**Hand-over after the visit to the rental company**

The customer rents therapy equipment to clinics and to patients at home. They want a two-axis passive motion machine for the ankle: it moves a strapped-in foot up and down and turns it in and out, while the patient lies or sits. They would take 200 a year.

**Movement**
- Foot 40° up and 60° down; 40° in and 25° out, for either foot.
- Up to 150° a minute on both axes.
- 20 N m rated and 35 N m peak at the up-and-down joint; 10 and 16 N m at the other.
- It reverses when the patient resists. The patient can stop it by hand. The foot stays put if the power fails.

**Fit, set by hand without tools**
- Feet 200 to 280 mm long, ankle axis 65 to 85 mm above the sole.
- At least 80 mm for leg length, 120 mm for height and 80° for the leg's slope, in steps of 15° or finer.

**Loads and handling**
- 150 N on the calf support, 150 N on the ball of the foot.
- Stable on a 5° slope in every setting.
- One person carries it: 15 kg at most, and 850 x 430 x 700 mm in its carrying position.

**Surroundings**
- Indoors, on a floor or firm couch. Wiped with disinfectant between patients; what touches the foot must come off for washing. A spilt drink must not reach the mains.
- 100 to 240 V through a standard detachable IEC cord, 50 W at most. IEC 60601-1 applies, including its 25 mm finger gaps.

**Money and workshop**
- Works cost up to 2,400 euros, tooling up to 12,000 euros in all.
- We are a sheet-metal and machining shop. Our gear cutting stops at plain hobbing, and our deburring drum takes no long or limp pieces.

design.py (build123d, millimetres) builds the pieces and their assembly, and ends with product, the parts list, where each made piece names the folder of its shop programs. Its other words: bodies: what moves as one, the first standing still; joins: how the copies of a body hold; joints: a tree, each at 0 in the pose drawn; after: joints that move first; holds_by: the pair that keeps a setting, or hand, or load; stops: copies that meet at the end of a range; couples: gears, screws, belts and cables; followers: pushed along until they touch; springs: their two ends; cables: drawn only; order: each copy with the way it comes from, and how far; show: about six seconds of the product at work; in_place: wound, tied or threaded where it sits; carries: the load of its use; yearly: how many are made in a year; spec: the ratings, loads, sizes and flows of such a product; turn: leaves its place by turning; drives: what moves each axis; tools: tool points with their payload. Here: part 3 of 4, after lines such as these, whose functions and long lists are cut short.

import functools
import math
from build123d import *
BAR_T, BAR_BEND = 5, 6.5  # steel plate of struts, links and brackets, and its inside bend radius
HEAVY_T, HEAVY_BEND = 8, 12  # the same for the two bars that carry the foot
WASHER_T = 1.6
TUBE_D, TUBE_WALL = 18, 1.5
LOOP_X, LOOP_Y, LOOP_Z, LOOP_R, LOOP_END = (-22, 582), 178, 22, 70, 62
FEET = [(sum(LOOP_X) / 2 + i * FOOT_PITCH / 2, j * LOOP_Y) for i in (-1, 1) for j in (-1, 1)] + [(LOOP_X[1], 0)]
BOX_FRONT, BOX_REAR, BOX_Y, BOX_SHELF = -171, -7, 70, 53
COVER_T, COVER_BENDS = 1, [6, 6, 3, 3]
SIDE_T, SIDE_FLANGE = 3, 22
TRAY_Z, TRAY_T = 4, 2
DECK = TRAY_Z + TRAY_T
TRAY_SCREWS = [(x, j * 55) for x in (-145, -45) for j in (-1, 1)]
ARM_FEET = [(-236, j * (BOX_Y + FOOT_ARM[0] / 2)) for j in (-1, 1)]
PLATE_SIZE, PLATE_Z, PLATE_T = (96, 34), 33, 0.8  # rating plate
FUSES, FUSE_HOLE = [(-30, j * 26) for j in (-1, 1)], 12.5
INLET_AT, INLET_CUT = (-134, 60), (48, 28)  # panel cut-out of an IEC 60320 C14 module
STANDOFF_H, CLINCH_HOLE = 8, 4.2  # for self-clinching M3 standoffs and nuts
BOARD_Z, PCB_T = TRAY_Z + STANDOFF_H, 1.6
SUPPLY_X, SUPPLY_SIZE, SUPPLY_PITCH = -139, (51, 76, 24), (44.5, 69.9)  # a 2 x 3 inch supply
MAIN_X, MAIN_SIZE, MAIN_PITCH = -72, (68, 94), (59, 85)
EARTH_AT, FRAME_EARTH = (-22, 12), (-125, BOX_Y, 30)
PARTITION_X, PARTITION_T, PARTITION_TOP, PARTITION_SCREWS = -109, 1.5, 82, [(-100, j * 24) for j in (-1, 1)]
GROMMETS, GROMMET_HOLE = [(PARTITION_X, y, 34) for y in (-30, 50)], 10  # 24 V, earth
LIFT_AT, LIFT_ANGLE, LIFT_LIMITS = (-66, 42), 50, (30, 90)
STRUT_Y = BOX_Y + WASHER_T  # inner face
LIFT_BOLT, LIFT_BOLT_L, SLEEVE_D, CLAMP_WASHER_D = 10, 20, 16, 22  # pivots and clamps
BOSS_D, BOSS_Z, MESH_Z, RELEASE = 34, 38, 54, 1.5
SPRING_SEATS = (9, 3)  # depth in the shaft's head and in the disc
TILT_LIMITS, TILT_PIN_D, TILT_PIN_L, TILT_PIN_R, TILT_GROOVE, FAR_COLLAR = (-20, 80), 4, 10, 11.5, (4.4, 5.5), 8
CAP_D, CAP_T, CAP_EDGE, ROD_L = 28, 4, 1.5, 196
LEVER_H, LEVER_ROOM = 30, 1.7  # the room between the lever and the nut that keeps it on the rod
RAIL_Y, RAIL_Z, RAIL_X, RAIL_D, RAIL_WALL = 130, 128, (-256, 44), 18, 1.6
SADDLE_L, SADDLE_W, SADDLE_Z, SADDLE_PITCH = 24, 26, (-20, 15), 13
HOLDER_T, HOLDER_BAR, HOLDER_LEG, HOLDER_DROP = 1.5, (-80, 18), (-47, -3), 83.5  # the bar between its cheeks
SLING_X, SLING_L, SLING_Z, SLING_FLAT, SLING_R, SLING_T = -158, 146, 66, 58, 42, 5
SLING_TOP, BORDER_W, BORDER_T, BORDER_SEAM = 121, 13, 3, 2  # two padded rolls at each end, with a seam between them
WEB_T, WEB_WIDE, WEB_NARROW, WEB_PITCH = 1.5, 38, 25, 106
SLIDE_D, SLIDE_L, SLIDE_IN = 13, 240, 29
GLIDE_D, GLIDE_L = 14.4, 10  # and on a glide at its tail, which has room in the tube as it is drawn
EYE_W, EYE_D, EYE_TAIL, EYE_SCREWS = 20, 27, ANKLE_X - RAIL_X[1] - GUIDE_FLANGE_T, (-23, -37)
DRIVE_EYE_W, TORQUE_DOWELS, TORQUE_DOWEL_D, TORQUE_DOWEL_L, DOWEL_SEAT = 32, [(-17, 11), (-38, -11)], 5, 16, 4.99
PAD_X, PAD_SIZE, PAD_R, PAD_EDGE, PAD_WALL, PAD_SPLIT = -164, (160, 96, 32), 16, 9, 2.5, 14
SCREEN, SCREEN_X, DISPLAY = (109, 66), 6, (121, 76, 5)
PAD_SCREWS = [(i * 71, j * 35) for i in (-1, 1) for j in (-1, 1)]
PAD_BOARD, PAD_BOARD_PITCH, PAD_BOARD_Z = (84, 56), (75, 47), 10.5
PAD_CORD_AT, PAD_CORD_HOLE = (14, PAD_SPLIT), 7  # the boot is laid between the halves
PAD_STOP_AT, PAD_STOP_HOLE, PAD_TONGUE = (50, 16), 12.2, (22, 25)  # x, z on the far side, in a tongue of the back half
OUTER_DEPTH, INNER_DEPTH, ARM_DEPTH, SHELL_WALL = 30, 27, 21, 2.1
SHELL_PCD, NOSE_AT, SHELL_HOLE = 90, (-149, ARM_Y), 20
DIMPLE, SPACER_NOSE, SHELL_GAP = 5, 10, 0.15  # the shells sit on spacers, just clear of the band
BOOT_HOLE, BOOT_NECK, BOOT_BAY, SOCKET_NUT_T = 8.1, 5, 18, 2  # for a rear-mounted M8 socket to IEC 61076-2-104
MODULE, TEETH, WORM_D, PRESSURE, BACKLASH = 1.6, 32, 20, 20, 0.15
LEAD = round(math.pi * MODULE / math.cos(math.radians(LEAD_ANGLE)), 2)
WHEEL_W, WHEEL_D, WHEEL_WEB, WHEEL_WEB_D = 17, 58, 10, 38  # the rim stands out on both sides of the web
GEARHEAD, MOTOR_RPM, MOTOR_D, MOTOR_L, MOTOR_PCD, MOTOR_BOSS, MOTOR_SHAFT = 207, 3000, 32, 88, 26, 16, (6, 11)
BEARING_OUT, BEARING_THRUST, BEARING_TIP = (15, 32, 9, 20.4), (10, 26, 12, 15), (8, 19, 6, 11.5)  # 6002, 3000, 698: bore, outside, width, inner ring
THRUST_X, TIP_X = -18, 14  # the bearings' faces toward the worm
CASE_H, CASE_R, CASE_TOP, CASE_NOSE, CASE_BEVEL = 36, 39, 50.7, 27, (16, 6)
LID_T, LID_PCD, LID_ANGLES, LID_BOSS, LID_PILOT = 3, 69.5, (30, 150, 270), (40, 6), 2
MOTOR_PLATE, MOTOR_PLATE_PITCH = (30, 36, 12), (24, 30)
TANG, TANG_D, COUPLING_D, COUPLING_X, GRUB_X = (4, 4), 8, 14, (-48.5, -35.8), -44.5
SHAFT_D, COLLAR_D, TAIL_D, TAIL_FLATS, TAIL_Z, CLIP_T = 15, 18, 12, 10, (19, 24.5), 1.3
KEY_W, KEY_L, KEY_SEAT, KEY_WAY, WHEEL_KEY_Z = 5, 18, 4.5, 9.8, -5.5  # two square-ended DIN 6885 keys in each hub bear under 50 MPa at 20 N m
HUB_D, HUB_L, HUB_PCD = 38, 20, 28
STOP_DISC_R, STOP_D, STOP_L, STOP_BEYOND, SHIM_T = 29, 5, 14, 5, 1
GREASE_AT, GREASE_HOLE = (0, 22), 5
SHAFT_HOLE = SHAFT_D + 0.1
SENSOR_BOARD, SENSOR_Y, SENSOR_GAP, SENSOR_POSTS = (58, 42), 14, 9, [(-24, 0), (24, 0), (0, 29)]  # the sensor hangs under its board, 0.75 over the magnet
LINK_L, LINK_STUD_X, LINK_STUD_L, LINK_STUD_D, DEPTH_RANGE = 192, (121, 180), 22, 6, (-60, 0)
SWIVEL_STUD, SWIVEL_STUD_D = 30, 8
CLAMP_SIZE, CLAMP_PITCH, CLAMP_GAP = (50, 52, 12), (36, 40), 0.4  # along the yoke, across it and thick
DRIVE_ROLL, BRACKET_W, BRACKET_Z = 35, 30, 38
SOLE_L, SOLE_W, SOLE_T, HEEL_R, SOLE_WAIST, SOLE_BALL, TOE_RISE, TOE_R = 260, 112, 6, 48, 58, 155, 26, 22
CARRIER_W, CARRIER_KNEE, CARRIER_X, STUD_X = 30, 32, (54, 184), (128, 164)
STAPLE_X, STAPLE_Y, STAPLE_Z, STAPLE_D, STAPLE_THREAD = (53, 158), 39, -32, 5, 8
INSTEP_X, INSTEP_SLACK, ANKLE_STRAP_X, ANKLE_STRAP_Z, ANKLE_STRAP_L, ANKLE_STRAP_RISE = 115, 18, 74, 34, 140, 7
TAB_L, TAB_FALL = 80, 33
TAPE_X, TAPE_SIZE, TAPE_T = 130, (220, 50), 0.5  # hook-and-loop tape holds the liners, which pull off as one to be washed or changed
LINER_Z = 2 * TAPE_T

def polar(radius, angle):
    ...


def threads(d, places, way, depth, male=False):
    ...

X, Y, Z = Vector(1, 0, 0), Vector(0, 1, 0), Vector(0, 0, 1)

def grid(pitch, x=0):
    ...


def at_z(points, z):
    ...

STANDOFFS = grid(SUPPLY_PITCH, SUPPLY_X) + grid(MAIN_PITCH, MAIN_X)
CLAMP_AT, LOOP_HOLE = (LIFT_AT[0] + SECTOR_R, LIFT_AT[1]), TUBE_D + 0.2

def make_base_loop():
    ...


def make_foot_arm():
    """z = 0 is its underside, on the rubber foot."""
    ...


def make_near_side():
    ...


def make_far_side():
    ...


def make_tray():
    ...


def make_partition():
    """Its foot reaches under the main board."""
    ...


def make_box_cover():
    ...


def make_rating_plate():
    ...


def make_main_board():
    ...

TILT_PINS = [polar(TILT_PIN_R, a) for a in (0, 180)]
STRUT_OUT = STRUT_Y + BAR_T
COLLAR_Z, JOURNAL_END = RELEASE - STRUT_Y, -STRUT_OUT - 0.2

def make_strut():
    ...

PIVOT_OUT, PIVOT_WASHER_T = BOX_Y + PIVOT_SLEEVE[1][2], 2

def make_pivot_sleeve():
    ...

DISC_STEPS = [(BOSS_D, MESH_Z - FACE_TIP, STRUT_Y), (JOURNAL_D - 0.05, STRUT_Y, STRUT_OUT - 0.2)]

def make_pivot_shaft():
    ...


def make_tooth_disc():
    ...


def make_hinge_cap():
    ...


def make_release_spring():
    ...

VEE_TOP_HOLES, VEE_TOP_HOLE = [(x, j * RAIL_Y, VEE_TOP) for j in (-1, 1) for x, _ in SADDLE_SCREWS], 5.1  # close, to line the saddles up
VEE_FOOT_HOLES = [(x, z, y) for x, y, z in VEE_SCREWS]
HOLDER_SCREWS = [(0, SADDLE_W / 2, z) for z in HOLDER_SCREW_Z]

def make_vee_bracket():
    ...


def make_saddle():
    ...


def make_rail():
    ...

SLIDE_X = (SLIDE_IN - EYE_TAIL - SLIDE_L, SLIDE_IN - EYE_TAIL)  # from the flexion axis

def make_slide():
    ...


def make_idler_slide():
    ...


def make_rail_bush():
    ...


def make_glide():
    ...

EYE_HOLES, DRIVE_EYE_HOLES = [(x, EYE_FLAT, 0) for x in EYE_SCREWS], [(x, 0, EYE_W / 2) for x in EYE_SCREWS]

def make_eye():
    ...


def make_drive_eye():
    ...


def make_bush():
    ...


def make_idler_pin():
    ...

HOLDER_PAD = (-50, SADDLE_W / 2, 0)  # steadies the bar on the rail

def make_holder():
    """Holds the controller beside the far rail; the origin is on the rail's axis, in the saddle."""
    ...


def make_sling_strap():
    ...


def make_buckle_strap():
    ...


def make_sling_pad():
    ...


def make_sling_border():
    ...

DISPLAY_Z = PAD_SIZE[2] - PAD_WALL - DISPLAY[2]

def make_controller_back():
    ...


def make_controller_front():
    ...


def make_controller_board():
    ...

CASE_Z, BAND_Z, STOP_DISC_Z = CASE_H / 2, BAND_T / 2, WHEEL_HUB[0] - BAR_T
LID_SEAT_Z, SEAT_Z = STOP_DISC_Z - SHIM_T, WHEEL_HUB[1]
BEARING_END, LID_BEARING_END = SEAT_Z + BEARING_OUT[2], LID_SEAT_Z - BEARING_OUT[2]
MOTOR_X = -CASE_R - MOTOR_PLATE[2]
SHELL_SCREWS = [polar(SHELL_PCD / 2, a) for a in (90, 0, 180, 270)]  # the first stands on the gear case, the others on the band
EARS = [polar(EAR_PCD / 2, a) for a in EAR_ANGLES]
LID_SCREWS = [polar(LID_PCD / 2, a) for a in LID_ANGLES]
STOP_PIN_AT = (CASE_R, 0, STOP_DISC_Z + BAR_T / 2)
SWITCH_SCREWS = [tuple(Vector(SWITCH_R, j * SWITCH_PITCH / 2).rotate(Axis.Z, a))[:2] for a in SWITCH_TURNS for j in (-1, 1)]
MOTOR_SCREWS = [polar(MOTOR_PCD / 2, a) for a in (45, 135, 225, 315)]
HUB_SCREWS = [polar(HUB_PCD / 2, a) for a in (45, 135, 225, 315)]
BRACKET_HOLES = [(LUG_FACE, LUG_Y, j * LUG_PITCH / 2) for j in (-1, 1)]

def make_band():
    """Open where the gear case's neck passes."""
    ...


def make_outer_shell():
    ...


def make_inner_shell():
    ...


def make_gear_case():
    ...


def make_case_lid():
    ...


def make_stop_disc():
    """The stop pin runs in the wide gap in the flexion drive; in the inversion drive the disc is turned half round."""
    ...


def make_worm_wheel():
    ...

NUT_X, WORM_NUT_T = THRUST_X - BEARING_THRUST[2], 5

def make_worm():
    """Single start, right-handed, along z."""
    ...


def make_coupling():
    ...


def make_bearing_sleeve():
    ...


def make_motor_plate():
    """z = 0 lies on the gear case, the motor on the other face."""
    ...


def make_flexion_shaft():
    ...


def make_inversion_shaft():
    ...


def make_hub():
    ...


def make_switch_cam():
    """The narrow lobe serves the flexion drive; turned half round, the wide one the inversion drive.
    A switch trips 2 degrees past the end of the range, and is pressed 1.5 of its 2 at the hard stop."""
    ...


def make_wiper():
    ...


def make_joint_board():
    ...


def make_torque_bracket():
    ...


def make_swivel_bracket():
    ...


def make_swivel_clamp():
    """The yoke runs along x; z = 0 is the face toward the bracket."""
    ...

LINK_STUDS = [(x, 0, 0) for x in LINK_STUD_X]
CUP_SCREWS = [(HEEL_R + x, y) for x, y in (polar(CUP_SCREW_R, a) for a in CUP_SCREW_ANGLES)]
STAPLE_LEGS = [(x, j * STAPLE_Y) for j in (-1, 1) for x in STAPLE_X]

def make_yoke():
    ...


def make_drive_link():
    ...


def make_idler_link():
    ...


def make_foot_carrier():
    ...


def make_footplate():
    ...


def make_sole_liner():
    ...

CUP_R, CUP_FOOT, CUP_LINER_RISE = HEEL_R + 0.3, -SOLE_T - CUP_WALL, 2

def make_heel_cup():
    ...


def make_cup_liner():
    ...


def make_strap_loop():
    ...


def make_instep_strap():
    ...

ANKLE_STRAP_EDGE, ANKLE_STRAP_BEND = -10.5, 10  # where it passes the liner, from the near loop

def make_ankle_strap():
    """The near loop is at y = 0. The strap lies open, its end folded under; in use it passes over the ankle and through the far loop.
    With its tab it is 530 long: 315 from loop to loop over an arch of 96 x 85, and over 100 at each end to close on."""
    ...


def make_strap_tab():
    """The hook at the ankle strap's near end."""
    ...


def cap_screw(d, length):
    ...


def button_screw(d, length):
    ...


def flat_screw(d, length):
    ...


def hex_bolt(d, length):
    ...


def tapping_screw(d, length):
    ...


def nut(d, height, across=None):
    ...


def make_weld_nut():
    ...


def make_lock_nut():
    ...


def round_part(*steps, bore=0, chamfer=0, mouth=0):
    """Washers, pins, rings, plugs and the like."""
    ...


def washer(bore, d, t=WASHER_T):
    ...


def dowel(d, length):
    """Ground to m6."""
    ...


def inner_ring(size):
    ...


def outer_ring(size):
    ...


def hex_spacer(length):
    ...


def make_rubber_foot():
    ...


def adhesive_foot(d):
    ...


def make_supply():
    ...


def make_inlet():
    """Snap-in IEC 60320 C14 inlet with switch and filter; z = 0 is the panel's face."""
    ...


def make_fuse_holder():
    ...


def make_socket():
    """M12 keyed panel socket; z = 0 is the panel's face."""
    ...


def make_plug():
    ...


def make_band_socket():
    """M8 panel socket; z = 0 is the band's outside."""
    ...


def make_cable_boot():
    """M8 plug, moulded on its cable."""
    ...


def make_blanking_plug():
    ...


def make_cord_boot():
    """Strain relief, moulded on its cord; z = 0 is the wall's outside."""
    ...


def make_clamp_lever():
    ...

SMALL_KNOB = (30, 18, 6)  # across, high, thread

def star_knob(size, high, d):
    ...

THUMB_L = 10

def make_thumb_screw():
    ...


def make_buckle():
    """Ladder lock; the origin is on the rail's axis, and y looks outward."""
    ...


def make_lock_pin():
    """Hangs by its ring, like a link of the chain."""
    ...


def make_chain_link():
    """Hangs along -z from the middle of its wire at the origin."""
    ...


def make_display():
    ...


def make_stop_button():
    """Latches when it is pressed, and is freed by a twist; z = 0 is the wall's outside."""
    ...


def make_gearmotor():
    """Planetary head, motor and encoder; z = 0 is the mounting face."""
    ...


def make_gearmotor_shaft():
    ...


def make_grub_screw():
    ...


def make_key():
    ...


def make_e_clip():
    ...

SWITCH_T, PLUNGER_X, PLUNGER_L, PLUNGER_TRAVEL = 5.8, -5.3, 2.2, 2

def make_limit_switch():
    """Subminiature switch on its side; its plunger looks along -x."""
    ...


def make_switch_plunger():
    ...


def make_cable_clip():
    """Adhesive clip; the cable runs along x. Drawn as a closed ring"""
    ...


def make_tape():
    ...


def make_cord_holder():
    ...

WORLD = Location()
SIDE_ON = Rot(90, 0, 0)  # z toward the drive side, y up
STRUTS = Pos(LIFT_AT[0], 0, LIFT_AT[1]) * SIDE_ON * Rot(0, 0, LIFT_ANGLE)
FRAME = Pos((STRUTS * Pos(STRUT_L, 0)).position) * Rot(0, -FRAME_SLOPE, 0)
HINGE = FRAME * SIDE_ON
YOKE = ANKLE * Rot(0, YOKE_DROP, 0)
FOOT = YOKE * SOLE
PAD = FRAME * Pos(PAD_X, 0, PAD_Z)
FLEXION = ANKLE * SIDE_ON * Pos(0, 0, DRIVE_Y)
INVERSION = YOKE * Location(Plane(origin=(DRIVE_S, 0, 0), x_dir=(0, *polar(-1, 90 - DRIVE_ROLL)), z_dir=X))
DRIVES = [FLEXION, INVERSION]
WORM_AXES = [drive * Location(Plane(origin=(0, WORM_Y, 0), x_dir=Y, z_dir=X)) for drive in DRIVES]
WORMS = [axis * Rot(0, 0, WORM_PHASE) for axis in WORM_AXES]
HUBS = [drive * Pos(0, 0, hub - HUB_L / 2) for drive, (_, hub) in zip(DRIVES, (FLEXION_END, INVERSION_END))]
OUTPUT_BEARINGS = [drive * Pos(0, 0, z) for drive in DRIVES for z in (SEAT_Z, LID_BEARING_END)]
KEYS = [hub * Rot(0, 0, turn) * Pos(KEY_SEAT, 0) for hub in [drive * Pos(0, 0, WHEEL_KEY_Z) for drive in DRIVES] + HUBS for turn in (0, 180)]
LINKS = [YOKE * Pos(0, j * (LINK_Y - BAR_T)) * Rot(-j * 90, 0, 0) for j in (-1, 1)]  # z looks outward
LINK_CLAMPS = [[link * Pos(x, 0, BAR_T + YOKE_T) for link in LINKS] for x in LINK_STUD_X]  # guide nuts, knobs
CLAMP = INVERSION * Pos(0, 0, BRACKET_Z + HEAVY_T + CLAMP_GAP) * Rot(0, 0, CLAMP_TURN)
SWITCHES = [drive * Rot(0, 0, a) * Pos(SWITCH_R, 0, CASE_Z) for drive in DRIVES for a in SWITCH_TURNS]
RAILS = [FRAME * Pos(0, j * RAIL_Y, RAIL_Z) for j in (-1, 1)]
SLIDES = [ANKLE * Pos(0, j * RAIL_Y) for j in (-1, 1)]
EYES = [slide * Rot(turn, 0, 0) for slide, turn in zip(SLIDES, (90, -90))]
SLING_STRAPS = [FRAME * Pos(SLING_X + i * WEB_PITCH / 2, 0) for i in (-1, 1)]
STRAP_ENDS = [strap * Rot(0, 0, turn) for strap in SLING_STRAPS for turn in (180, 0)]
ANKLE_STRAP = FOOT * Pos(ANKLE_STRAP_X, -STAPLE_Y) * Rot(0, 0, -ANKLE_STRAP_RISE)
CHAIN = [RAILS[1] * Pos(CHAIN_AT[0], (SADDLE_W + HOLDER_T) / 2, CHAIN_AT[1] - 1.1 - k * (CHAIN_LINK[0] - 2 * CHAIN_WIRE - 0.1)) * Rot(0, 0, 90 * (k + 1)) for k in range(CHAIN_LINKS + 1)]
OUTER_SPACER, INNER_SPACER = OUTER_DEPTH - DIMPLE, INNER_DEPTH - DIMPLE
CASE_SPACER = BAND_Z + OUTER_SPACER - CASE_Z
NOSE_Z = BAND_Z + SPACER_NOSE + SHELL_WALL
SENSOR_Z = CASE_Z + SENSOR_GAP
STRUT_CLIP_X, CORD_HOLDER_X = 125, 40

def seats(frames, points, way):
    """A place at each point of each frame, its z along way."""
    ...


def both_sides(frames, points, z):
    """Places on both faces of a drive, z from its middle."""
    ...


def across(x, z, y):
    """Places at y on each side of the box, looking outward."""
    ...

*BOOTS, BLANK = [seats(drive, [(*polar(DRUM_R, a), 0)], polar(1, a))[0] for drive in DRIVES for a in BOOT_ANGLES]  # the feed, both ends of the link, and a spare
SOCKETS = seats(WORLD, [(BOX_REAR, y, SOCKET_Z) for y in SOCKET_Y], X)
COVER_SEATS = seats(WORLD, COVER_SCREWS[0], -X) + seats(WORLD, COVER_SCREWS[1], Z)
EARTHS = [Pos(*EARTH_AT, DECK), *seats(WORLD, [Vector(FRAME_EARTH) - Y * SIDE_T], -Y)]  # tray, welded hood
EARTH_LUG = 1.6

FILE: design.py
PAD_STOP = PAD * Pos(PAD_STOP_AT[0], PAD_SIZE[1] / 2, PAD_STOP_AT[1]) * Rot(-90, 0, 0)
PAD_BOOT = seats(PAD, [(-PAD_SIZE[0] / 2, *PAD_CORD_AT)], -X)[0]

if __name__ == "__main__":
    strut, rail, saddle, bush, foot_arm = make_strut(), make_rail(), make_saddle(), make_bush(), make_foot_arm()
    pivot_sleeve, weld_nut, sling_strap, sling_border, strap_loop = make_pivot_sleeve(), make_weld_nut(), make_sling_strap(), make_sling_border(), make_strap_loop()
    band, outer_shell, inner_shell, gear_case, case_lid = make_band(), make_outer_shell(), make_inner_shell(), make_gear_case(), make_case_lid()
    worm, worm_wheel, coupling, bearing_sleeve, motor_plate = make_worm(), make_worm_wheel(), make_coupling(), make_bearing_sleeve(), make_motor_plate()
    hub, switch_cam, wiper, joint_board = make_hub(), make_switch_cam(), make_wiper(), make_joint_board()
    rubber_foot, fuse_holder, panel_nut, socket, plug = make_rubber_foot(), make_fuse_holder(), nut(12, 3), make_socket(), make_plug()
    thumb_screw, buckle, chain_link, key, e_clip, limit_switch = make_thumb_screw(), make_buckle(), make_chain_link(), make_key(), make_e_clip(), make_limit_switch()
    gearmotor, gearmotor_shaft, grub_screw, switch_plunger = make_gearmotor(), make_gearmotor_shaft(), make_grub_screw(), make_switch_plunger()
    band_socket, cable_boot, lock_nut, tape = make_band_socket(), make_cable_boot(), make_lock_nut(), make_tape()
    buckle_strap, rail_bush, glide, stop_disc = make_buckle_strap(), make_rail_bush(), make_glide(), make_stop_disc()
    assembly = Compound(children=[
        Pos(0, 0, LOOP_Z) * make_base_loop(),  # Base loop-1
        *[Pos(0, y, LOOP_Z - TUBE_D / 2) * foot_arm for _, y in ARM_FEET],  # Foot arm
        *[p * button_screw(4, 16) for p in seats(WORLD, at_z(ARM_FEET, LOOP_Z - TUBE_D / 2 - 6), -Z)],  # Arm screw
        *[Pos(x, y) * rubber_foot for x, y in FEET + ARM_FEET],  # Rubber foot
        *[p * tapping_screw(4.2, 13) for p in seats(WORLD, at_z(FEET, LOOP_Z - TUBE_D / 2 - 6), -Z)],  # Foot screw
        WORLD * make_near_side(),  # Near side-1
        WORLD * make_far_side(),  # Far side-1
        *[p * Rot(180, 0, 0) * weld_nut for at in (CLAMP_AT, LIFT_AT) for p in across(*at, BOX_Y - SIDE_T)],  # Weld nut
        WORLD * make_partition(),  # Partition-1
        *[Pos(x, y, DECK + PARTITION_T) * button_screw(3, 4) for x, y in PARTITION_SCREWS],  # Partition screw
        *[p * round_part((GROMMET_HOLE + 3, -1.5, 0), (GROMMET_HOLE, 0, PARTITION_T), (GROMMET_HOLE + 1.5, PARTITION_T, PARTITION_T + 1.5), bore=6.5) for p in seats(WORLD, GROMMETS, X)],  # Grommet
        WORLD * make_tray(),  # Tray-1
        *[p * button_screw(3, 6) for p in seats(WORLD, at_z(TRAY_SCREWS, TRAY_Z), -Z)],  # Tray screw
        *[p * Pos(0, 0, -COVER_T - TRAY_T) * Rot(180, 0, 0) * round_part((CLINCH_HOLE, -0.9, 0), (6.3, 0, 1.5), bore=3) for p in COVER_SEATS],  # Clinch nut
        *[Pos(x, y, TRAY_Z) * round_part((CLINCH_HOLE, 0, STANDOFF_H), bore=3) for x, y in STANDOFFS],  # Standoff
        Pos(SUPPLY_X, 0, BOARD_Z) * make_supply(),  # Power supply-1
        Pos(MAIN_X, 0, BOARD_Z) * make_main_board(),  # Main board-1
        *[Pos(x, y, BOARD_Z + PCB_T) * button_screw(3, 6) for x, y in STANDOFFS],  # Board screw
        Pos(*EARTH_AT, TRAY_Z) * Rot(180, 0, 0) * button_screw(4, 12),  # Earth screw-1
        EARTHS[1] * Pos(0, 0, -SIDE_T) * round_part((4, 0, 10), chamfer=0.2),  # Earth stud-1
        *[p * washer(4.3, 9, EARTH_LUG) for p in EARTHS],  # Earth lug
        *[p * Pos(0, 0, EARTH_LUG) * nut(4, 3.2) for p in EARTHS],  # Earth nut
        Pos(INLET_AT[0], BOX_Y, INLET_AT[1]) * Rot(-90, 0, 0) * make_inlet(),  # Mains inlet-1
        WORLD * make_box_cover(),  # Box cover-1
        *[p * button_screw(3, 6) for p in COVER_SEATS],  # Cover screw
        Location(Plane(origin=(BOX_FRONT, 0, PLATE_Z), x_dir=-Y, z_dir=-X)) * make_rating_plate(),  # Rating plate-1
        *[Pos(x, y, BOX_SHELF) * fuse_holder for x, y in FUSES],  # Fuse holder
        SOCKETS[0] * socket,  # Drive socket-1
        SOCKETS[1] * socket,  # Controller socket-1
        *[p * Pos(0, 0, -COVER_T - 3) * panel_nut for p in seats(WORLD, at_z(FUSES, BOX_SHELF), Z) + SOCKETS],  # Panel nut
        SOCKETS[0] * plug,  # Drive plug-1
        SOCKETS[1] * plug,  # Controller plug-1
        *[STRUTS * Pos(0, 0, z) * strut for z in (STRUT_Y, -STRUT_OUT)],  # Strut
        *[p * pivot_sleeve for p in across(*LIFT_AT, BOX_Y)],  # Pivot sleeve
        *[p * washer(10.5, 20, PIVOT_WASHER_T) for p in across(*LIFT_AT, PIVOT_OUT)],  # Pivot washer
        *[p * hex_bolt(LIFT_BOLT, LIFT_BOLT_L) for p in across(*LIFT_AT, PIVOT_OUT + PIVOT_WASHER_T)],  # Pivot bolt
        *[p * washer(10.5, CLAMP_WASHER_D) for y in (BOX_Y, STRUT_OUT) for p in across(*CLAMP_AT, y)],  # Clamp washer
        *[p * hex_bolt(LIFT_BOLT, LIFT_BOLT_L) for p in across(*CLAMP_AT, STRUT_OUT + WASHER_T)],  # Clamp bolt

        STRUTS * Pos(STRUT_CLIP_X, -4, STRUT_Y) * Rot(180, 0, 0) * make_cable_clip(),  # Cable clip-1
        STRUTS * Pos(CORD_HOLDER_X, 1, STRUT_OUT) * make_cord_holder(),  # Cord holder-1
        HINGE * make_pivot_shaft(),  # Pivot shaft-1
        HINGE * make_tooth_disc(),  # Tooth disc-1
        *[HINGE * Pos(x, y, -STRUT_OUT) * dowel(TILT_PIN_D, TILT_PIN_L) for x, y in TILT_PINS],  # Tilt pin
        HINGE * Pos(0, 0, MESH_Z - SPRING_SEATS[0]) * make_release_spring(),  # Release spring-1
        HINGE * Pos(0, 0, STRUT_OUT) * make_hinge_cap(),  # Hinge cap-1
        HINGE * Pos(0, 0, STRUT_OUT + CAP_T) * round_part((8, -ROD_L, 0), chamfer=0.6),  # Clamp rod-1
        HINGE * Pos(0, 0, JOURNAL_END - 2) * washer(8.4, 30, 2),  # Lever washer-1
        HINGE * Pos(0, 0, JOURNAL_END - 2) * Rot(0, 180, -25) * make_clamp_lever(),  # Clamp lever-1
        HINGE * Pos(0, 0, JOURNAL_END - 2 - LEVER_H - LEVER_ROOM - 4) * nut(8, 4),  # Lever stop-1
        FRAME * make_vee_bracket(),  # Vee bracket-1
        *[FRAME * Pos(x, y, z + BAR_T) * button_screw(5, 16) for x, y, z in VEE_FOOT_HOLES],  # Vee screw
        *[p * saddle for p in RAILS],  # Saddle
        *[p * button_screw(5, 14) for p in seats(FRAME, [(x, y, z - BAR_T) for x, y, z in VEE_TOP_HOLES], -Z)],  # Saddle screw
        *[p * rail for p in RAILS],  # Rail
        *[p * round_part((RAIL_D - 2 * RAIL_WALL + 0.4, -10, 0), (RAIL_D, 0, 3), chamfer=1) for p in seats(RAILS, [(RAIL_X[0], 0, 0)], -X)],  # Rail plug
        *[p * Pos(0, 0, SLIDE_D / 2 + THUMB_L) * thumb_screw for p in RAILS],  # Thumb screw
        RAILS[1] * make_holder(),  # Controller holder-1
        *[p * button_screw(3, 6) for p in seats(RAILS[1], [(x, y + HOLDER_T, z) for x, y, z in HOLDER_SCREWS], Y)],  # Holder screw
        seats(RAILS[1], [HOLDER_PAD], Y)[0] * adhesive_foot(10),  # Holder pad-1
        *[p * chain_link for p in CHAIN[:-1]],  # Chain link
        CHAIN[-1] * make_lock_pin(),  # Lock pin-1
        *[p * sling_strap for p in SLING_STRAPS],  # Sling strap
        FRAME * Pos(SLING_X, 0) * make_sling_pad(),  # Sling pad-1
        *[FRAME * Pos(SLING_X + i * ((SLING_L - BORDER_W) / 2 - k * (BORDER_W + BORDER_SEAM)), 0) * sling_border for k in (1, 0) for i in (-1, 1)],  # Sling border
        *[p * buckle_strap for p in STRAP_ENDS],  # Buckle strap
        *[p * Pos(0, RAIL_Y, RAIL_Z) * buckle for p in STRAP_ENDS],  # Buckle
        PAD * make_controller_back(),  # Controller back-1
        PAD * make_controller_front(),  # Controller front-1
        PAD * Pos(SCREEN_X, 0, DISPLAY_Z) * make_display(),  # Touch display-1
        PAD * Pos(0, 0, PAD_BOARD_Z) * make_controller_board(),  # Controller board-1
        *[PAD * Pos(x, y, PAD_BOARD_Z + PCB_T) * tapping_screw(2.9, 9.5) for x, y in grid(PAD_BOARD_PITCH)],  # Controller board screw
        *[p * tapping_screw(2.9, 9.5) for p in seats(PAD, at_z(PAD_SCREWS, PAD_SPLIT - 3), -Z)],  # Controller screw
        PAD_STOP * make_stop_button(),  # Stop button-1
        PAD_STOP * Pos(0, 0, -PAD_WALL - 2) * nut(12, 2, 14),  # Button nut-1
        PAD_BOOT * make_cord_boot(),  # Cord boot-1
        SLIDES[0] * make_slide(),  # Slide-1
        SLIDES[1] * make_idler_slide(),  # Idler slide-1
        *[p * rail_bush for p in seats(RAILS, [(RAIL_X[1], 0, 0)], -X)],  # Rail bush
        *[p * glide for p in seats(SLIDES, [(SLIDE_X[0], 0, 0)], -X)],  # Glide
        *[p * flat_screw(4, 16) for p in seats(SLIDES, [(SLIDE_X[0] - GLIDE_L, 0, 0)], -X)],  # Glide screw
        *[p * button_screw(4, 10) for p in seats(RAILS, [(0, -SADDLE_W / 2, 0)], -Y)],  # Stop screw
        EYES[0] * make_drive_eye(),  # Drive eye-1
        EYES[1] * make_eye(),  # Eye-1
        *[p * SIDE_ON * Pos(0, 0, -EYE_W / 2) * bush for p in SLIDES],  # Eye bush
        *[EYES[0] * Pos(x, 0, EYE_W / 2 + BAR_T) * flat_screw(5, 20) for x in EYE_SCREWS],  # Torque screw
        *[EYES[0] * Pos(x, y, EYE_W / 2 + BAR_T - TORQUE_DOWEL_L) * dowel(TORQUE_DOWEL_D, TORQUE_DOWEL_L) for x, y in TORQUE_DOWELS],  # Torque dowel
        *[p * button_screw(5, 14) for p in seats(EYES[1], EYE_HOLES, Y)],  # Eye screw
        FLEXION * make_torque_bracket(),  # Torque bracket-1
        INVERSION * make_swivel_bracket(),  # Swivel bracket-1
        INVERSION * Pos(0, 0, BRACKET_Z + SWIVEL_STUD) * round_part((SWIVEL_STUD_D, -SWIVEL_STUD, 0), chamfer=0.6),  # Swivel stud-1
        *[p * band for p in DRIVES],  # Band
        *[p * gear_case for p in DRIVES],  # Gear case
        *[p * cap_screw(4, 20) for p in seats(DRIVES, at_z(EARS, -CASE_Z), -Z)],  # Case screw
        *[p * case_lid for p in DRIVES],  # Case lid
        *[p * cap_screw(4, 10) for p in seats(DRIVES, at_z(LID_SCREWS, -CASE_Z - LID_T), -Z)],  # Lid screw
        *[p * dowel(STOP_D, STOP_L) for p in seats(DRIVES, [STOP_PIN_AT], -X)],  # Stop pin
        *[p * Pos(*GREASE_AT, CASE_Z) * round_part((GREASE_HOLE + 0.5, -6, 0), chamfer=0.6) for p in DRIVES],  # Grease plug
        FLEXION * make_flexion_shaft(),  # Flexion shaft-1
        INVERSION * make_inversion_shaft(),  # Inversion shaft-1
        *[p * inner_ring(BEARING_OUT) for p in OUTPUT_BEARINGS],  # Output bearing inner
        *[p * outer_ring(BEARING_OUT) for p in OUTPUT_BEARINGS],  # Output bearing outer
        *[p * worm_wheel for p in DRIVES],  # Worm wheel
        *[p * Pos(0, 0, STOP_DISC_Z) * Rot(0, 0, turn) * stop_disc for p, turn in zip(DRIVES, (0, 180))],  # Stop disc
        *[p * Pos(0, 0, LID_SEAT_Z) * washer(SHAFT_HOLE, 21, SHIM_T) for p in DRIVES],  # Shim
        *[p * key for p in KEYS],  # Key
        *[p * Pos(0, 0, BEARING_END) * e_clip for p in DRIVES],  # Shaft clip
        *[p * worm for p in WORMS],  # Worm
        *[p * Pos(0, 0, NUT_X) * inner_ring(BEARING_THRUST) for p in WORMS],  # Thrust bearing inner
        *[p * Pos(0, 0, NUT_X) * outer_ring(BEARING_THRUST) for p in WORMS],  # Thrust bearing outer
        *[p * Pos(0, 0, TIP_X) * inner_ring(BEARING_TIP) for p in WORMS],  # Tip bearing inner
        *[p * Pos(0, 0, TIP_X) * outer_ring(BEARING_TIP) for p in WORMS],  # Tip bearing outer
        *[p * Pos(0, 0, NUT_X - WORM_NUT_T) * nut(BEARING_THRUST[0], WORM_NUT_T) for p in WORMS],  # Worm nut
        *[p * bearing_sleeve for p in WORM_AXES],  # Bearing sleeve
        *[p * coupling for p in WORMS],  # Coupling
        *[p * Pos(0, MOTOR_SHAFT[0] / 2 + 3.5, GRUB_X) * Rot(-90, 0, 0) * grub_screw for p in WORMS],  # Coupling screw
        *[p * Pos(0, 0, -CASE_R) * motor_plate for p in WORM_AXES],  # Motor plate
        *[p * cap_screw(3, 18) for p in seats(WORM_AXES, at_z(grid(MOTOR_PLATE_PITCH), MOTOR_X), -Z)],  # Plate screw
        *[p * Pos(0, 0, MOTOR_X) * gearmotor for p in WORM_AXES],  # Gearmotor
        *[p * Pos(0, 0, MOTOR_X) * gearmotor_shaft for p in WORMS],  # Gearmotor shaft
        *[p * flat_screw(3, 16) for p in seats(WORM_AXES, at_z(MOTOR_SCREWS, -CASE_R), Z)],  # Motor screw
        *[p * Pos(0, 0, TAIL_Z[0]) * Rot(0, 0, turn) * switch_cam for p, turn in zip(DRIVES, (0, 180))],  # Switch cam
        *[p * Pos(0, 0, TAIL_Z[1] - 2.5) * round_part((6, 0, 2.5), chamfer=0.15) for p in DRIVES],  # Sensor magnet
        *[p * limit_switch for p in SWITCHES],  # Limit switch
        *[p * switch_plunger for p in SWITCHES],  # Switch plunger
        *[p * cap_screw(2, 10) for p in seats(DRIVES, at_z(SWITCH_SCREWS, CASE_Z + SWITCH_T), Z)],  # Switch screw
        *[p * washer(3.2, 5, SENSOR_GAP) for p in seats(DRIVES, at_z(SENSOR_POSTS, CASE_Z), Z)],  # Board spacer
        *[p * Pos(0, 0, SENSOR_Z) * joint_board for p in DRIVES],  # Joint board
        *[p * button_screw(3, 16) for p in seats(DRIVES, at_z(SENSOR_POSTS, SENSOR_Z + PCB_T), Z)],  # Joint board screw
        *[p * hex_spacer(CASE_SPACER) for p in seats(DRIVES, at_z(SHELL_SCREWS[:1], CASE_Z), Z)],  # Case spacer
        *[p * hex_spacer(OUTER_SPACER) for p in seats(DRIVES, at_z(SHELL_SCREWS[1:], BAND_Z), Z)],  # Outer spacer
        *[p * hex_spacer(INNER_SPACER) for p in seats(DRIVES, at_z(SHELL_SCREWS[1:], -BAND_Z), -Z)],  # Inner spacer
        *[p * hex_spacer(SPACER_NOSE) for d in DRIVES for p in both_sides([d], [NOSE_AT], BAND_Z) + seats(d, at_z(SHELL_SCREWS[:1], -CASE_Z), -Z)],  # Short spacer
        *[p * Pos(0, 0, BAND_Z + SHELL_GAP) * outer_shell for p in DRIVES],  # Outer shell
        *[p * Pos(0, 0, -BAND_Z - SHELL_GAP) * inner_shell for p in DRIVES],  # Inner shell
        *[p * Pos(0, 0, SHELL_WALL - BAND_Z - SHELL_GAP - INNER_DEPTH) * wiper for p in DRIVES],  # Shaft wiper
        *[p * button_screw(3, 6) for d in DRIVES for side, high in ((1, OUTER_SPACER), (-1, INNER_SPACER)) for p in seats(d, at_z(SHELL_SCREWS, side * (BAND_Z + high + SHELL_WALL)), side * Z)],  # Shell screw
        *[p * button_screw(3, 6) for p in both_sides(DRIVES, [NOSE_AT], NOSE_Z)],  # Nose screw
        *[p * button_screw(6, 20) for drive, t in zip(DRIVES, (BAR_T, HEAVY_T)) for p in seats(drive, [Vector(hole) - X * t for hole in BRACKET_HOLES], -X)],  # Bracket screw
        BOOTS[0] * band_socket,  # Feed socket-1
        *[p * band_socket for p in BOOTS[1:]],  # Link socket
        *[p * nut(8, SOCKET_NUT_T, 10) for p in BOOTS],  # Socket nut
        BOOTS[0] * cable_boot,  # Feed plug-1
        *[p * cable_boot for p in BOOTS[1:]],  # Cable boot
        BLANK * make_blanking_plug(),  # Blanking plug-1
        YOKE * make_yoke(),  # Yoke-1
        LINKS[0] * make_drive_link(),  # Drive link-1
        LINKS[1] * make_idler_link(),  # Idler link-1
        *[p * round_part((LINK_STUD_D, -LINK_STUD_L, 0), chamfer=0.4) for p in seats(LINKS, LINK_STUDS, -Z)],  # Link stud
        *[p * washer(6.4, 12) for places in LINK_CLAMPS for p in places],  # Link washer
        *[p * Pos(0, 0, WASHER_T) * lock_nut for p in LINK_CLAMPS[0]],  # Link nut
        *[p * Pos(0, 0, WASHER_T) * star_knob(*SMALL_KNOB) for p in LINK_CLAMPS[1]],  # Depth knob
        LINKS[1] * Pos(0, 0, BAR_T) * make_idler_pin(),  # Idler pin-1
        LINKS[1] * Rot(180, 0, 0) * washer(6.4, 18),  # Idler washer-1
        LINKS[1] * Rot(180, 0, 0) * Pos(0, 0, WASHER_T) * button_screw(6, 16),  # Idler screw-1
        CLAMP * make_swivel_clamp(),  # Swivel clamp-1
        *[p * button_screw(5, 20) for p in seats(CLAMP, at_z(grid(CLAMP_PITCH), CLAMP_SIZE[2]), Z)],  # Swivel screw
        CLAMP * Pos(0, 0, CLAMP_SIZE[2]) * nut(8, 6.8),  # Swivel nut-1
        *[p * hub for p in HUBS],  # Hub
        *[p * button_screw(5, 25) for p in seats(HUBS, at_z(HUB_SCREWS, -HUB_L / 2), -Z)],  # Hub screw
        *[p * washer(6.4, 18) for p in seats(HUBS, [(0, 0, -HUB_L / 2)], -Z)],  # Shaft washer
        *[p * button_screw(6, 12) for p in seats(HUBS, [(0, 0, -HUB_L / 2 - WASHER_T)], -Z)],  # Shaft screw
        YOKE * make_foot_carrier(),  # Foot carrier-1
        FOOT * make_footplate(),  # Footplate-1
        *[p * round_part((6, 0, 25), chamfer=0.3) for p in seats(FOOT, [(x, 0, 0) for x in STUD_X], -Z)],  # Footplate stud
        *[p * washer(6.4, 12) for p in seats(FOOT, [(x, 0, -SOLE_T - HEAVY_T) for x in STUD_X], -Z)],  # Stud washer
        FOOT * Pos(STUD_X[0], 0, -SOLE_T - HEAVY_T - WASHER_T) * Rot(180, 0, 0) * lock_nut,  # Guide nut-1
        FOOT * Pos(STUD_X[1], 0, -SOLE_T - HEAVY_T - WASHER_T) * Rot(180, 0, 0) * star_knob(*SMALL_KNOB),  # Heel knob-1
        FOOT * make_heel_cup(),  # Heel cup-1
        *[p * button_screw(4, 8) for p in seats(FOOT, at_z(CUP_SCREWS, CUP_FOOT), -Z)],  # Cup screw
        FOOT * Pos(TAPE_X, 0) * tape,  # Hook tape-1
        FOOT * Pos(TAPE_X, 0, TAPE_T) * tape,  # Loop tape-1
        FOOT * Pos(0, 0, LINER_Z) * make_sole_liner(),  # Sole liner-1
        FOOT * Pos(0, 0, LINER_Z) * make_cup_liner(),  # Cup liner-1
        *[FOOT * Pos(0, j * STAPLE_Y) * Rot(90, 0, 0) * strap_loop for j in (-1, 1)],  # Strap loop
        *[p * flat_screw(3, 12) for p in seats(FOOT, at_z(STAPLE_LEGS, 0), Z)],  # Loop screw
        FOOT * Pos(INSTEP_X, 0) * make_instep_strap(),  # Instep strap-1
        ANKLE_STRAP * make_ankle_strap(),  # Ankle strap-1
        ANKLE_STRAP * Pos(-3, ANKLE_STRAP_EDGE + ANKLE_STRAP_BEND, ANKLE_STRAP_Z + 1.5 * WEB_T + 0.1) * Rot(0, 0, ANKLE_STRAP_RISE + TAB_FALL) * make_strap_tab(),  # Strap tab-1
    ])


# ---------------------------------------------------------------- product

STAINLESS, ALUMINIUM, MILD = "stainless steel 304", "aluminium 6061-T6", "mild steel S235"
STRONG, PLATED = "structural steel S355", "nickel"
WHITE, BRUSHED, BLACK, WEBBING, CREAM = "#e4e4e6 paint", "stainless steel", "#141416 paint", "#101014 fabric", "#e6e0cf fabric"


def made(material, finish, *taps, **more):
    return {"material": material, "finish": finish, **({"threads": sum(taps, [])} if taps else {}), **more}


def bought(name, material, finish, grams, *taps, **more):
    return {"bought": name, "grams": grams, **made(material, finish, *taps, **more)}


ORIGIN = [(0, 0, 0)]
MADE = {
    "Base loop": made(MILD, WHITE),
    "Near side": made(MILD, WHITE),
    "Far side": made(MILD, WHITE),
    "Foot arm": made(MILD, WHITE),
    "Tray": made("steel DC01", "#20242c paint"),
    "Box cover": made("steel DC01", WHITE),
    "Rating plate": made("aluminium 5052-H32", "aluminium"),
    "Main board": made("FR4", "green"),
    "Strut": made(STRONG, PLATED),
    "Pivot shaft": made("stainless steel 303", BRUSHED),
    "Tooth disc": made(STRONG, PLATED, threads(8, [(0, 0, DISC_STEPS[1][2])], -Z, DISC_STEPS[1][2] - MESH_Z - SPRING_SEATS[1])),
    "Hinge cap": made("stainless steel 303", BRUSHED, threads(8, ORIGIN, Z, CAP_T)),
    "Release spring": made(STAINLESS, BRUSHED),
    "Vee bracket": made(STRONG, PLATED),
    "Saddle": made(ALUMINIUM, BLACK),
    "Rail": made(STAINLESS, BRUSHED),
    "Controller holder": made("aluminium 5052-H32", WHITE, folder="holder"),
    "Sling strap": made("fabric", WEBBING),
    "Sling pad": made("fabric", "#3a8ade fabric"),  # spacer fabric
    "Sling border": made("fabric", "#3a8ade fabric"),
    "Controller back": made("PA12", "#101012 plastic"),
    "Controller front": made("PA12", "#101012 plastic"),
    "Controller board": made("FR4", "green"),
    "Slide": made("alloy steel 42CrMo4", PLATED),
    "Eye": made(ALUMINIUM, BRUSHED),
    "Drive eye": made(ALUMINIUM, BRUSHED),
    "Eye bush": made("acetal (POM)", "white plastic", folder="bush"),
    "Torque bracket": made(STRONG, PLATED),
    "Swivel bracket": made(STRONG, PLATED),
    "Band": made(ALUMINIUM, BLACK),
    "Gear case": made(ALUMINIUM, "aluminium"),
    "Case lid": made(ALUMINIUM, "aluminium"),
    "Flexion shaft": made("stainless steel 303", BRUSHED),
    "Inversion shaft": made("stainless steel 303", BRUSHED),
    "Stop disc": made(STRONG, "steel"),
    "Worm": made("steel C45", "steel"),
    "Bearing sleeve": made(ALUMINIUM, "aluminium"),
    "Coupling": made("free-cutting steel 11SMnPb30", "steel"),
    "Motor plate": made(ALUMINIUM, "aluminium"),
    "Switch cam": made("PA12", "white plastic"),
    "Joint board": made("FR4", "green"),
    "Outer shell": made("ABS", "#e8e8ec plastic"),
    "Inner shell": made("ABS", "#e8e8ec plastic"),
    "Shaft wiper": made("felt", "grey felt", folder="wiper"),
    "Yoke": made(STRONG, PLATED),
    "Idler link": made(STRONG, PLATED),
    "Idler pin": made("stainless steel 303", BRUSHED),
    "Hub": made("aluminium 7075-T6", "aluminium"),
    "Foot carrier": made(STRONG, PLATED),
    "Footplate": made("aluminium 5052-H32", "#2a2320 paint"),
    "Heel cup": made("PA12", "#e6e0cf paint"),  # sealed, to be wiped clean
    "Sole liner": made("foam", CREAM),
    "Cup liner": made("foam", CREAM),
    "Strap loop": made(STAINLESS, BRUSHED),
    "Instep strap": made("fabric", WEBBING),
    "Ankle strap": made("fabric", WEBBING),
    "Strap tab": made("fabric", WEBBING),
    "Pivot sleeve": made("stainless steel 303", BRUSHED),
    "Drive link": made(STRONG, PLATED),
    "Swivel clamp": made(ALUMINIUM, "aluminium"),
    "Rail bush": made("acetal (POM)", "#141416 plastic"),
    "Glide": made("acetal (POM)", "white plastic"),
    "Buckle strap": made("fabric", WEBBING),
    "Partition": made("aluminium 5052-H32", "aluminium"),
    "Idler slide": made("stainless steel 303", BRUSHED),
}
# The bearings are sealed on both sides (2RS), and the magnets are magnetised across their diameter
STANDARD = {
    "Foot screw": "TAPPING 4.2x13", "Arm screw": "ISO7380 M4x16", "Clinch nut": "CLINCH M3", "Tray screw": "ISO7380 M3x6", "Holder pad": "FOOT 10x4", "Standoff": "STANDOFF M3x8",
    "Board screw": "ISO7380 M3x6", "Earth screw": "ISO7380 M4x12", "Earth stud": "STUD M4x10", "Earth nut": "ISO4032 M4", "Cover screw": "ISO7380 M3x6",
    "Pivot washer": "ISO7089 M10", "Pivot bolt": "ISO4017 M10x20", "Clamp bolt": "ISO4017 M10x20",  # 8.8
    "Clamp rod": f"ROD M8x{ROD_L}", "Lever stop": "ISO4035 M8", "Swivel stud": f"ROD M8x{SWIVEL_STUD}", "Vee screw": "ISO7380 M5x16", "Saddle screw": "ISO7380 M5x14", "Holder screw": "ISO7380 M3x6",
    "Controller board screw": "TAPPING 2.9x9.5", "Controller screw": "TAPPING 2.9x9.5",
    "Torque screw": "ISO10642 M5x20", "Eye screw": "ISO7380 M5x14", "Case screw": "ISO4762 M4x20", "Lid screw": "ISO4762 M4x10",
    "Output bearing inner": "BEARING 6002", "Output bearing outer": "BEARING 6002",
    "Tip bearing inner": "BEARING 698", "Tip bearing outer": "BEARING 698", "Shaft clip": "DIN6799 12", "Worm nut": "ISO4035 M10", "Coupling screw": "ISO4026 M4x4",
    "Plate screw": "ISO4762 M3x18", "Motor screw": "ISO10642 M3x16", "Sensor magnet": "MAGNET 6x2.5", "Switch screw": "ISO4762 M2x10", "Joint board screw": "ISO7380 M3x16",
    "Shell screw": "ISO7380 M3x6", "Nose screw": "ISO7380 M3x6", "Bracket screw": "ISO7380 M6x20",
    "Link stud": f"ROD M6x{LINK_STUD_L}", "Link washer": "ISO7089 M6", "Link nut": "ISO7040 M6", "Swivel screw": "ISO7380 M5x20", "Swivel nut": "ISO4032 M8", "Glide screw": "ISO10642 M4x16", "Stop screw": "ISO7380 M4x10",
    "Partition screw": "ISO7380 M3x4",
    "Idler screw": "ISO7380 M6x16", "Hub screw": "ISO7380 M5x25", "Shaft screw": "ISO7380 M6x12",
    "Footplate stud": "STUD M6x25", "Stud washer": "ISO7089 M6", "Guide nut": "ISO7040 M6", "Cup screw": "ISO7380 M4x8", "Loop screw": "ISO10642 M3x12",
}
GEARMOTOR = f"DC gear motor 24 V 15 W, {MOTOR_D} mm, {MOTOR_RPM} rpm, {GEARHEAD}:1, 2.5 N m, with Hall encoder"
MICROSWITCH = "subminiature long-stroke microswitch 30 V 1 A, normally closed, trips at 1 mm of 2"
THRUST_BEARING = "double-row angular-contact ball bearing 3000-2RS, 10 x 26 x 12, C0 3.2 kN"  # it takes the worm's thrust both ways
BLACK_PLASTIC, BLACK_RUBBER = "#101012 plastic", "black rubber"
fine = lambda d, pitch: lambda male, z0, z1: [{"male": male, "d": d, "pitch": pitch, "from": [0, 0, z0], "to": [0, 0, z1]}]
M8, M12 = fine(8, 1), fine(12, 1)
spacer = lambda length: bought(f"hex spacer M3 x {length:g}, male-female", "brass C360", "nickel", 0.2 * length, threads(3, ORIGIN, -Z, 5, True), threads(3, [(0, 0, length)], -Z, 5))
pin = lambda d, length: bought(f"hardened dowel pin ISO 8734 {d} m6 x {length}", "bearing steel 100Cr6", "steel", round(0.006 * d * d * length, 1))
panel_socket = lambda poles: bought(f"M12 panel socket, {poles} poles, keyed, 30 V 1.5 A", "brass C360", "nickel", 12, M12(True, 0, -10), M12(True, 3, 9))
drive_socket = lambda poles: bought(f"M8 panel socket, rear-mounted, {poles} poles, 30 V 1 A, with leads", "brass C360", "nickel", 6, M8(True, -BOOT_NECK, 8))
drive_plug = lambda poles: bought(f"M8 cable plug, {poles} poles, moulded", "PA6", BLACK_PLASTIC, 4, M8(False, SOCKET_NUT_T + 0.5, 8))
BOUGHT = {
    "Weld nut": bought("hexagon weld nut DIN 929 M10", MILD, WHITE, 10, threads(LIFT_BOLT, [(0, 0, -1)], Z, 8)),
    "Clamp washer": bought(f"hardened conical spring washer M10, ribbed on both faces, 10.5 x {CLAMP_WASHER_D} x {WASHER_T}", "spring steel", "zinc steel", 3.6),  # drawn pressed flat
    "Torque dowel": pin(TORQUE_DOWEL_D, TORQUE_DOWEL_L),
    "Tilt pin": pin(TILT_PIN_D, TILT_PIN_L),
    "Stop pin": pin(STOP_D, STOP_L),
    "Grease plug": bought("push-in plug for a 5 mm hole", "rubber NBR", BLACK_RUBBER, 0.2),
    "Rubber foot": bought("screw-on rubber foot 15 x 13", "rubber", BLACK_RUBBER, 2),
    "Power supply": bought("medical open-frame supply, 100-240 V to 24 V 65 W, 2 x MOPP", "FR4", "#2f6b45 plastic", 110),  # it gives 16 W at most and loses 3, which the shut box sheds at 5 K
    "Earth lug": bought("ring terminal M4 with toothed washer", "brass C260", "tin", 0.7),
    "Mains inlet": bought("IEC 60320 C14 inlet 250 V 2 A with two-pole switch, two fuses T 2 A and medical filter, snap-in", "PA6", BLACK_PLASTIC, 55),
    "Fuse holder": bought("splash-proof panel fuse holder with fuse 5 x 20, T 0.5 A", "PA6", BLACK_PLASTIC, 9, M12(True, 0, -10)),  # one for each motor
    "Grommet": bought("grommet for a 10 mm hole", "rubber", BLACK_RUBBER, 0.4),
    "Drive socket": panel_socket(12),
    "Controller socket": panel_socket(8),  # so that the cords can't be swapped
    "Panel nut": bought("panel nut M12 x 1", "brass C360", "nickel", 2, M12(False, 0, 3)),
    "Drive plug": bought("M12 cable plug, 12 poles, keyed, moulded", "PA6", BLACK_PLASTIC, 10, M12(False, 3.5, 9)),
    "Controller plug": bought("M12 cable plug, 8 poles, keyed, metal shell", "brass C360", "nickel", 18, M12(False, 3.5, 9)),
    "Cable clip": bought("adhesive cable clip, 5 mm", "PA6", "white plastic", 1),
    "Cord holder": bought("adhesive cord holder, 20 mm", "TPE", BLACK_RUBBER, 3),
    "Lever washer": bought("large washer 8.4 x 30 x 2", STAINLESS, BRUSHED, 10),
    "Clamp lever": bought("clamp lever M8, 68 mm, tapped right through", "PA6-GF30", BLACK_PLASTIC, 40, threads(8, ORIGIN, Z, LEVER_H)),
    "Rail plug": bought("tube end plug 18 mm", "TPE", BLACK_RUBBER, 2.5),
    "Thumb screw": bought(f"knurled thumb screw M5 x {THUMB_L}, brass tip", "PA6", BLACK_PLASTIC, 5, threads(5, ORIGIN, -Z, THUMB_L, True)),
    "Chain link": bought("link chain 1.5 mm", STAINLESS, BRUSHED, 0.4),
    "Lock pin": bought("ring pin with ball detent 4 x 30", STAINLESS, BRUSHED, 3),
    "Buckle": bought("ladder-lock buckle for 38 mm webbing", "acetal (POM)", BLACK_PLASTIC, 5),
    "Touch display": bought("5 inch touch display module 800 x 480, 5 V 1.5 W, serial", "glass", "#2c332f paint", 95),
    "Stop button": bought("emergency stop switch, latching, twist to release, normally closed, 30 V 1 A, bush M12 x 1", "PBT-GF30", "#b01818 plastic", 5, M12(True, 0, -9)),
    "Button nut": bought("thin panel nut M12 x 1", "brass C360", "nickel", 1, M12(False, 0, 2)),
    "Cord boot": bought("moulded strain relief, 4 mm cable", "rubber", BLACK_RUBBER, 1),
    "Feed socket": drive_socket(12),
    "Feed plug": drive_plug(12),
    "Link socket": drive_socket(8),
    "Cable boot": drive_plug(8),
    "Socket nut": bought("panel nut M8 x 1", "brass C360", BLACK, 0.6, M8(False, 0, SOCKET_NUT_T)),
    "Blanking plug": bought("blanking plug 8 mm", "rubber", BLACK_RUBBER, 0.5),

    "Key": bought(f"parallel key DIN 6885 B {KEY_W} x {KEY_W} x {KEY_L}", "steel C45", "steel", 3.5),
    "Worm wheel": bought(f"throated worm wheel, module {MODULE}, {TEETH} teeth, {WHEEL_W} wide, CuSn12, for a single-start right-hand worm of {WORM_D}; bore {SHAFT_D} H7, two keyways", "phosphor bronze", "bronze", 271),
    "Shim": bought("shim ring DIN 988 15 x 21 x 1", "spring steel", "steel", 1.3),
    "Thrust bearing inner": bought(THRUST_BEARING, "bearing steel 100Cr6", "steel", 9),
    "Thrust bearing outer": bought(THRUST_BEARING, "bearing steel 100Cr6", "steel", 17),
    "Gearmotor": bought(GEARMOTOR, "steel C45", "zinc steel", 290, threads(3, at_z(MOTOR_SCREWS, 0), -Z, 6)),
    "Gearmotor shaft": bought(GEARMOTOR, "steel C45", "steel", 4.5),
    "Limit switch": bought(MICROSWITCH, "PBT-GF30", BLACK_PLASTIC, 0.7),
    "Switch plunger": bought(MICROSWITCH, "acetal (POM)", "white plastic", 0.02),
    "Board spacer": bought(f"spacer sleeve 3.2 x 5 x {SENSOR_GAP}", "PA6", "white plastic", 0.1),
    "Case spacer": spacer(CASE_SPACER),
    "Outer spacer": spacer(OUTER_SPACER),
    "Inner spacer": spacer(INNER_SPACER),
    "Short spacer": spacer(SPACER_NOSE),
    **dict.fromkeys(("Heel knob", "Depth knob"), bought("star knob 30 mm, tapped M6", "PA6-GF30", BLACK_PLASTIC, 11, threads(6, ORIGIN, Z, 12))),
    **dict.fromkeys(("Shaft washer", "Idler washer"), bought("washer DIN 9021 M6", STAINLESS, BRUSHED, 3)),
    **dict.fromkeys(("Hook tape", "Loop tape"), bought(f"low-profile hook-and-loop tape {TAPE_SIZE[1]} x {TAPE_SIZE[0]}, self-adhesive", "fabric", "white fabric", 3)),
}
PIECES = {
    **{name: {"folder": name.lower().replace(" ", "_"), **piece} for name, piece in MADE.items()},
    **{name: {"bought": size, **({"finish": BRUSHED} if size.startswith(("ISO7380", "ISO10642", "ISO7089")) else {})} for name, size in STANDARD.items()},
    **BOUGHT,
}


def each(*names):
    """Copies' names: "Tray" is Tray-1, and ("Strut", 2) both struts."""
    return [f"{n}-{k + 1}" for name in names for n, count in [(name, 1) if isinstance(name, str) else name] for k in range(count)]


def of(drive, *names):
    """The same for the copies in drive 0 (flexion) or 1 (inversion)."""
    return [f"{n}-{drive * count + k + 1}" for name in names for n, count in [(name, 1) if isinstance(name, str) else name] for k in range(count)]


def point(frame, *p):
    return [round(v, 3) for v in (frame * Pos(*p)).position]


def way(frame, direction):
    return [round(v, 6) for v in (frame * Pos(direction)).position - frame.position]


def put(copies, frame, direction, travel):
    return {"put": [copies] if isinstance(copies, str) else copies, "from": way(frame, direction), "travel": travel}


def lead(copies, frame, *moves):
    return {"put": [copies] if isinstance(copies, str) else copies, "path": [way(frame, Vector(move)) for move in moves]}


def group(name, first, *steps):
    return {"group": name, "steps": [{"put": [first] if isinstance(first, str) else first}, *steps]}


# What sits in each boot's hole: socket, nut and plug
ENTRIES = list(zip(each("Feed socket", ("Link socket", 2)), each(("Socket nut", 3)), each("Feed plug", ("Cable boot", 2))))


def housing(k):
    return of(k, "Band", "Gear case", ("Case screw", 4), "Case lid", ("Lid screw", 3), "Stop pin", "Grease plug", ("Output bearing outer", 2), "Thrust bearing outer", "Tip bearing outer",
              "Bearing sleeve", "Motor plate", ("Plate screw", 4), "Gearmotor", ("Motor screw", 4), ("Limit switch", 2), ("Switch screw", 4), ("Board spacer", 3), "Joint board",
              ("Joint board screw", 3), "Case spacer", ("Outer spacer", 3), ("Inner spacer", 3), ("Short spacer", 3), "Outer shell", "Inner shell", "Shaft wiper", ("Shell screw", 8), ("Nose screw", 2),
              ("Bracket screw", 2)) + [[*ENTRIES[0], *ENTRIES[1]], [*ENTRIES[2], "Blanking plug-1"]][k]


def rotor(k):
    return of(k, "Worm", "Thrust bearing inner", "Tip bearing inner", "Worm nut", "Coupling", "Coupling screw", "Gearmotor shaft")


SHAFTS, HOUSINGS = ["Flexion shaft-1", "Inversion shaft-1"], ["slides", "yoke"]
SIDES, EYE_PIECES, SLIDE_PIECES = each("Near side", "Far side"), each("Drive eye", "Eye"), each("Slide", "Idler slide")


def output(k):
    return [SHAFTS[k], *of(k + 2, ("Key", 2)), *of(k, ("Output bearing inner", 2), "Shim", "Stop disc", "Worm wheel", ("Key", 2), "Shaft clip", "Switch cam", "Sensor magnet", "Hub", ("Hub screw", 4), "Shaft washer", "Shaft screw")]


def key_steps(k, drive):
    return [put(key, drive, side, 10) for key, side in zip(of(k, ("Key", 2)), (X, -X))]


def drive_steps(k):
    """A drive, built on the bench. The worm is screwed in past the throated wheel."""
    drive, axis = DRIVES[k], WORM_AXES[k]
    one = lambda *names: of(k, *names)
    rings = list(zip(one(("Output bearing inner", 2)), one(("Output bearing outer", 2))))
    sides = [one("Case spacer", ("Outer spacer", 3)) + one(("Short spacer", 3))[:1], one(("Inner spacer", 3)) + one(("Short spacer", 3))[1:]]
    screws = [one(("Shell screw", 8))[4 * s:4 * s + 4] + one(("Nose screw", 2))[s:s + 1] for s in (0, 1)]
    return [
        put(one("Grease plug"), drive, Z, 25), put(one("Tip bearing inner", "Tip bearing outer"), axis, -Z, 65),
        group(f"output shaft {k + 1}", SHAFTS[k], put(list(rings[1]), drive, Z, 55), put(one("Shim"), drive, Z, 45), *key_steps(k, drive),
              put(one("Stop disc"), drive, Z, 45), put(one("Worm wheel"), drive, Z, 45), put(list(rings[0]), drive, Z, 25), put(one("Shaft clip"), drive, -X, 25)),
        put(f"@output shaft {k + 1}", drive, -Z, 50), put(one("Stop pin"), drive, X, 20), put(one("Case lid"), drive, -Z, 80), put(one(("Lid screw", 3)), drive, -Z, 15),
        group(f"worm {k + 1}", one("Worm"), put(one("Thrust bearing inner", "Thrust bearing outer"), axis, -Z, 25), put(one("Worm nut"), axis, -Z, 15)),
        {**put(f"@worm {k + 1}", axis, -Z, 65), "lead": LEAD, "at": point(axis, 0, 0, 0)},
        put(one("Bearing sleeve"), axis, -Z, 20),
        group(f"motor {k + 1}", one("Gearmotor", "Gearmotor shaft"), put(one("Coupling"), axis, Z, 15), put(one("Coupling screw"), WORMS[k], Y, 10),
              put(one("Motor plate"), axis, Z, 20), put(one(("Motor screw", 4)), axis, Z, 20)),
        put(f"@motor {k + 1}", axis, -Z, 15), put(one(("Plate screw", 4)), axis, -Z, 100),
        group(f"band {k + 1}", one("Band"), *[step for (socket, ring, _), boot in zip(ENTRIES[2 * k:2 * k + 2], BOOTS[2 * k:]) for step in (put(socket, boot, -Z, 16), put(ring, boot, Z, 12))]),
        put(f"@band {k + 1}", drive, Z, 40), put(one(("Case screw", 4)), drive, -Z, 25),
        put(one("Switch cam", "Sensor magnet"), drive, Z, 10),
        put(one(("Limit switch", 2), ("Switch plunger", 2)), drive, Z, 15), put(one(("Switch screw", 4)), drive, Z, 15),
        put(one(("Board spacer", 3)), drive, Z, 15), put(one("Joint board"), drive, Z, 15), put(one(("Joint board screw", 3)), drive, Z, 20),
        put(sides[0], drive, Z, 25), put(sides[1], drive, -Z, 25),
        put(one("Outer shell"), drive, Z, 35), put(screws[0], drive, Z, 25),
        group(f"inner shell {k + 1}", one("Inner shell"), put(one("Shaft wiper"), drive, Z, 35)),
        put(f"@inner shell {k + 1}", drive, -Z, 85), put(screws[1], drive, -Z, 25),
    ]


def slide_steps(k):
    return [put(copy, FRAME, -X, travel) for copy, travel in zip([SLIDE_PIECES[k], *of(k, "Rail bush", "Glide", "Glide screw")], (35, 220, 10, 20))]


def hub_steps(k):
    return [*key_steps(k + 2, DRIVES[k]), put(of(k, "Hub"), DRIVES[k], -Z, 25), put(of(k, ("Hub screw", 4)), DRIVES[k], -Z, 30),
            put(of(k, "Shaft washer"), DRIVES[k], -Z, 10), put(of(k, "Shaft screw"), DRIVES[k], -Z, 18)]


def cable(d, finish, *stretches):
    """A stretch is (body, frame, points)."""
    bodies, points = zip(*[(body, Vector(point(frame, *p))) for body, frame, some in stretches for p in some])
    steps = [(b - a).normalized() for a, b in zip(points, points[1:])]
    ways = [steps[0], *((a + b).normalized() for a, b in zip(steps, steps[1:])), steps[-1]]
    return {"d": d, "finish": finish, "through": [[body, list(p), list(w)] for body, p, w in zip(bodies, points, ways)]}


def coil(points, radius, pitch):
    """Points on a cord that is wound about a curve."""
    curve = Edge.make_spline([Vector(p) for p in points])
    count, out, wound = round(curve.length / pitch) * 4, Z, []
    for k in range(count + 1):
        along = curve.tangent_at(k / count)
        out = (out - along * out.dot(along)).normalized()
        wound.append(tuple(curve.position_at(k / count) + out.rotate(Axis((0, 0, 0), along), 90 * k) * radius))
    return wound


def through(grommet):
    return [tuple(Vector(grommet) + X * x) for x in (-3, 4)]


def on_boot(angle, *radii, z=0):
    return [(*polar(r, angle), z) for r in radii]


def pair(d, body, frame, path, apart):
    """A red and a black lead side by side."""
    return [cable(d, finish, (body, frame, [tuple(Vector(p) + apart * side) for p in path])) for finish, side in (("red plastic", 0.5), ("black plastic", -0.5))]
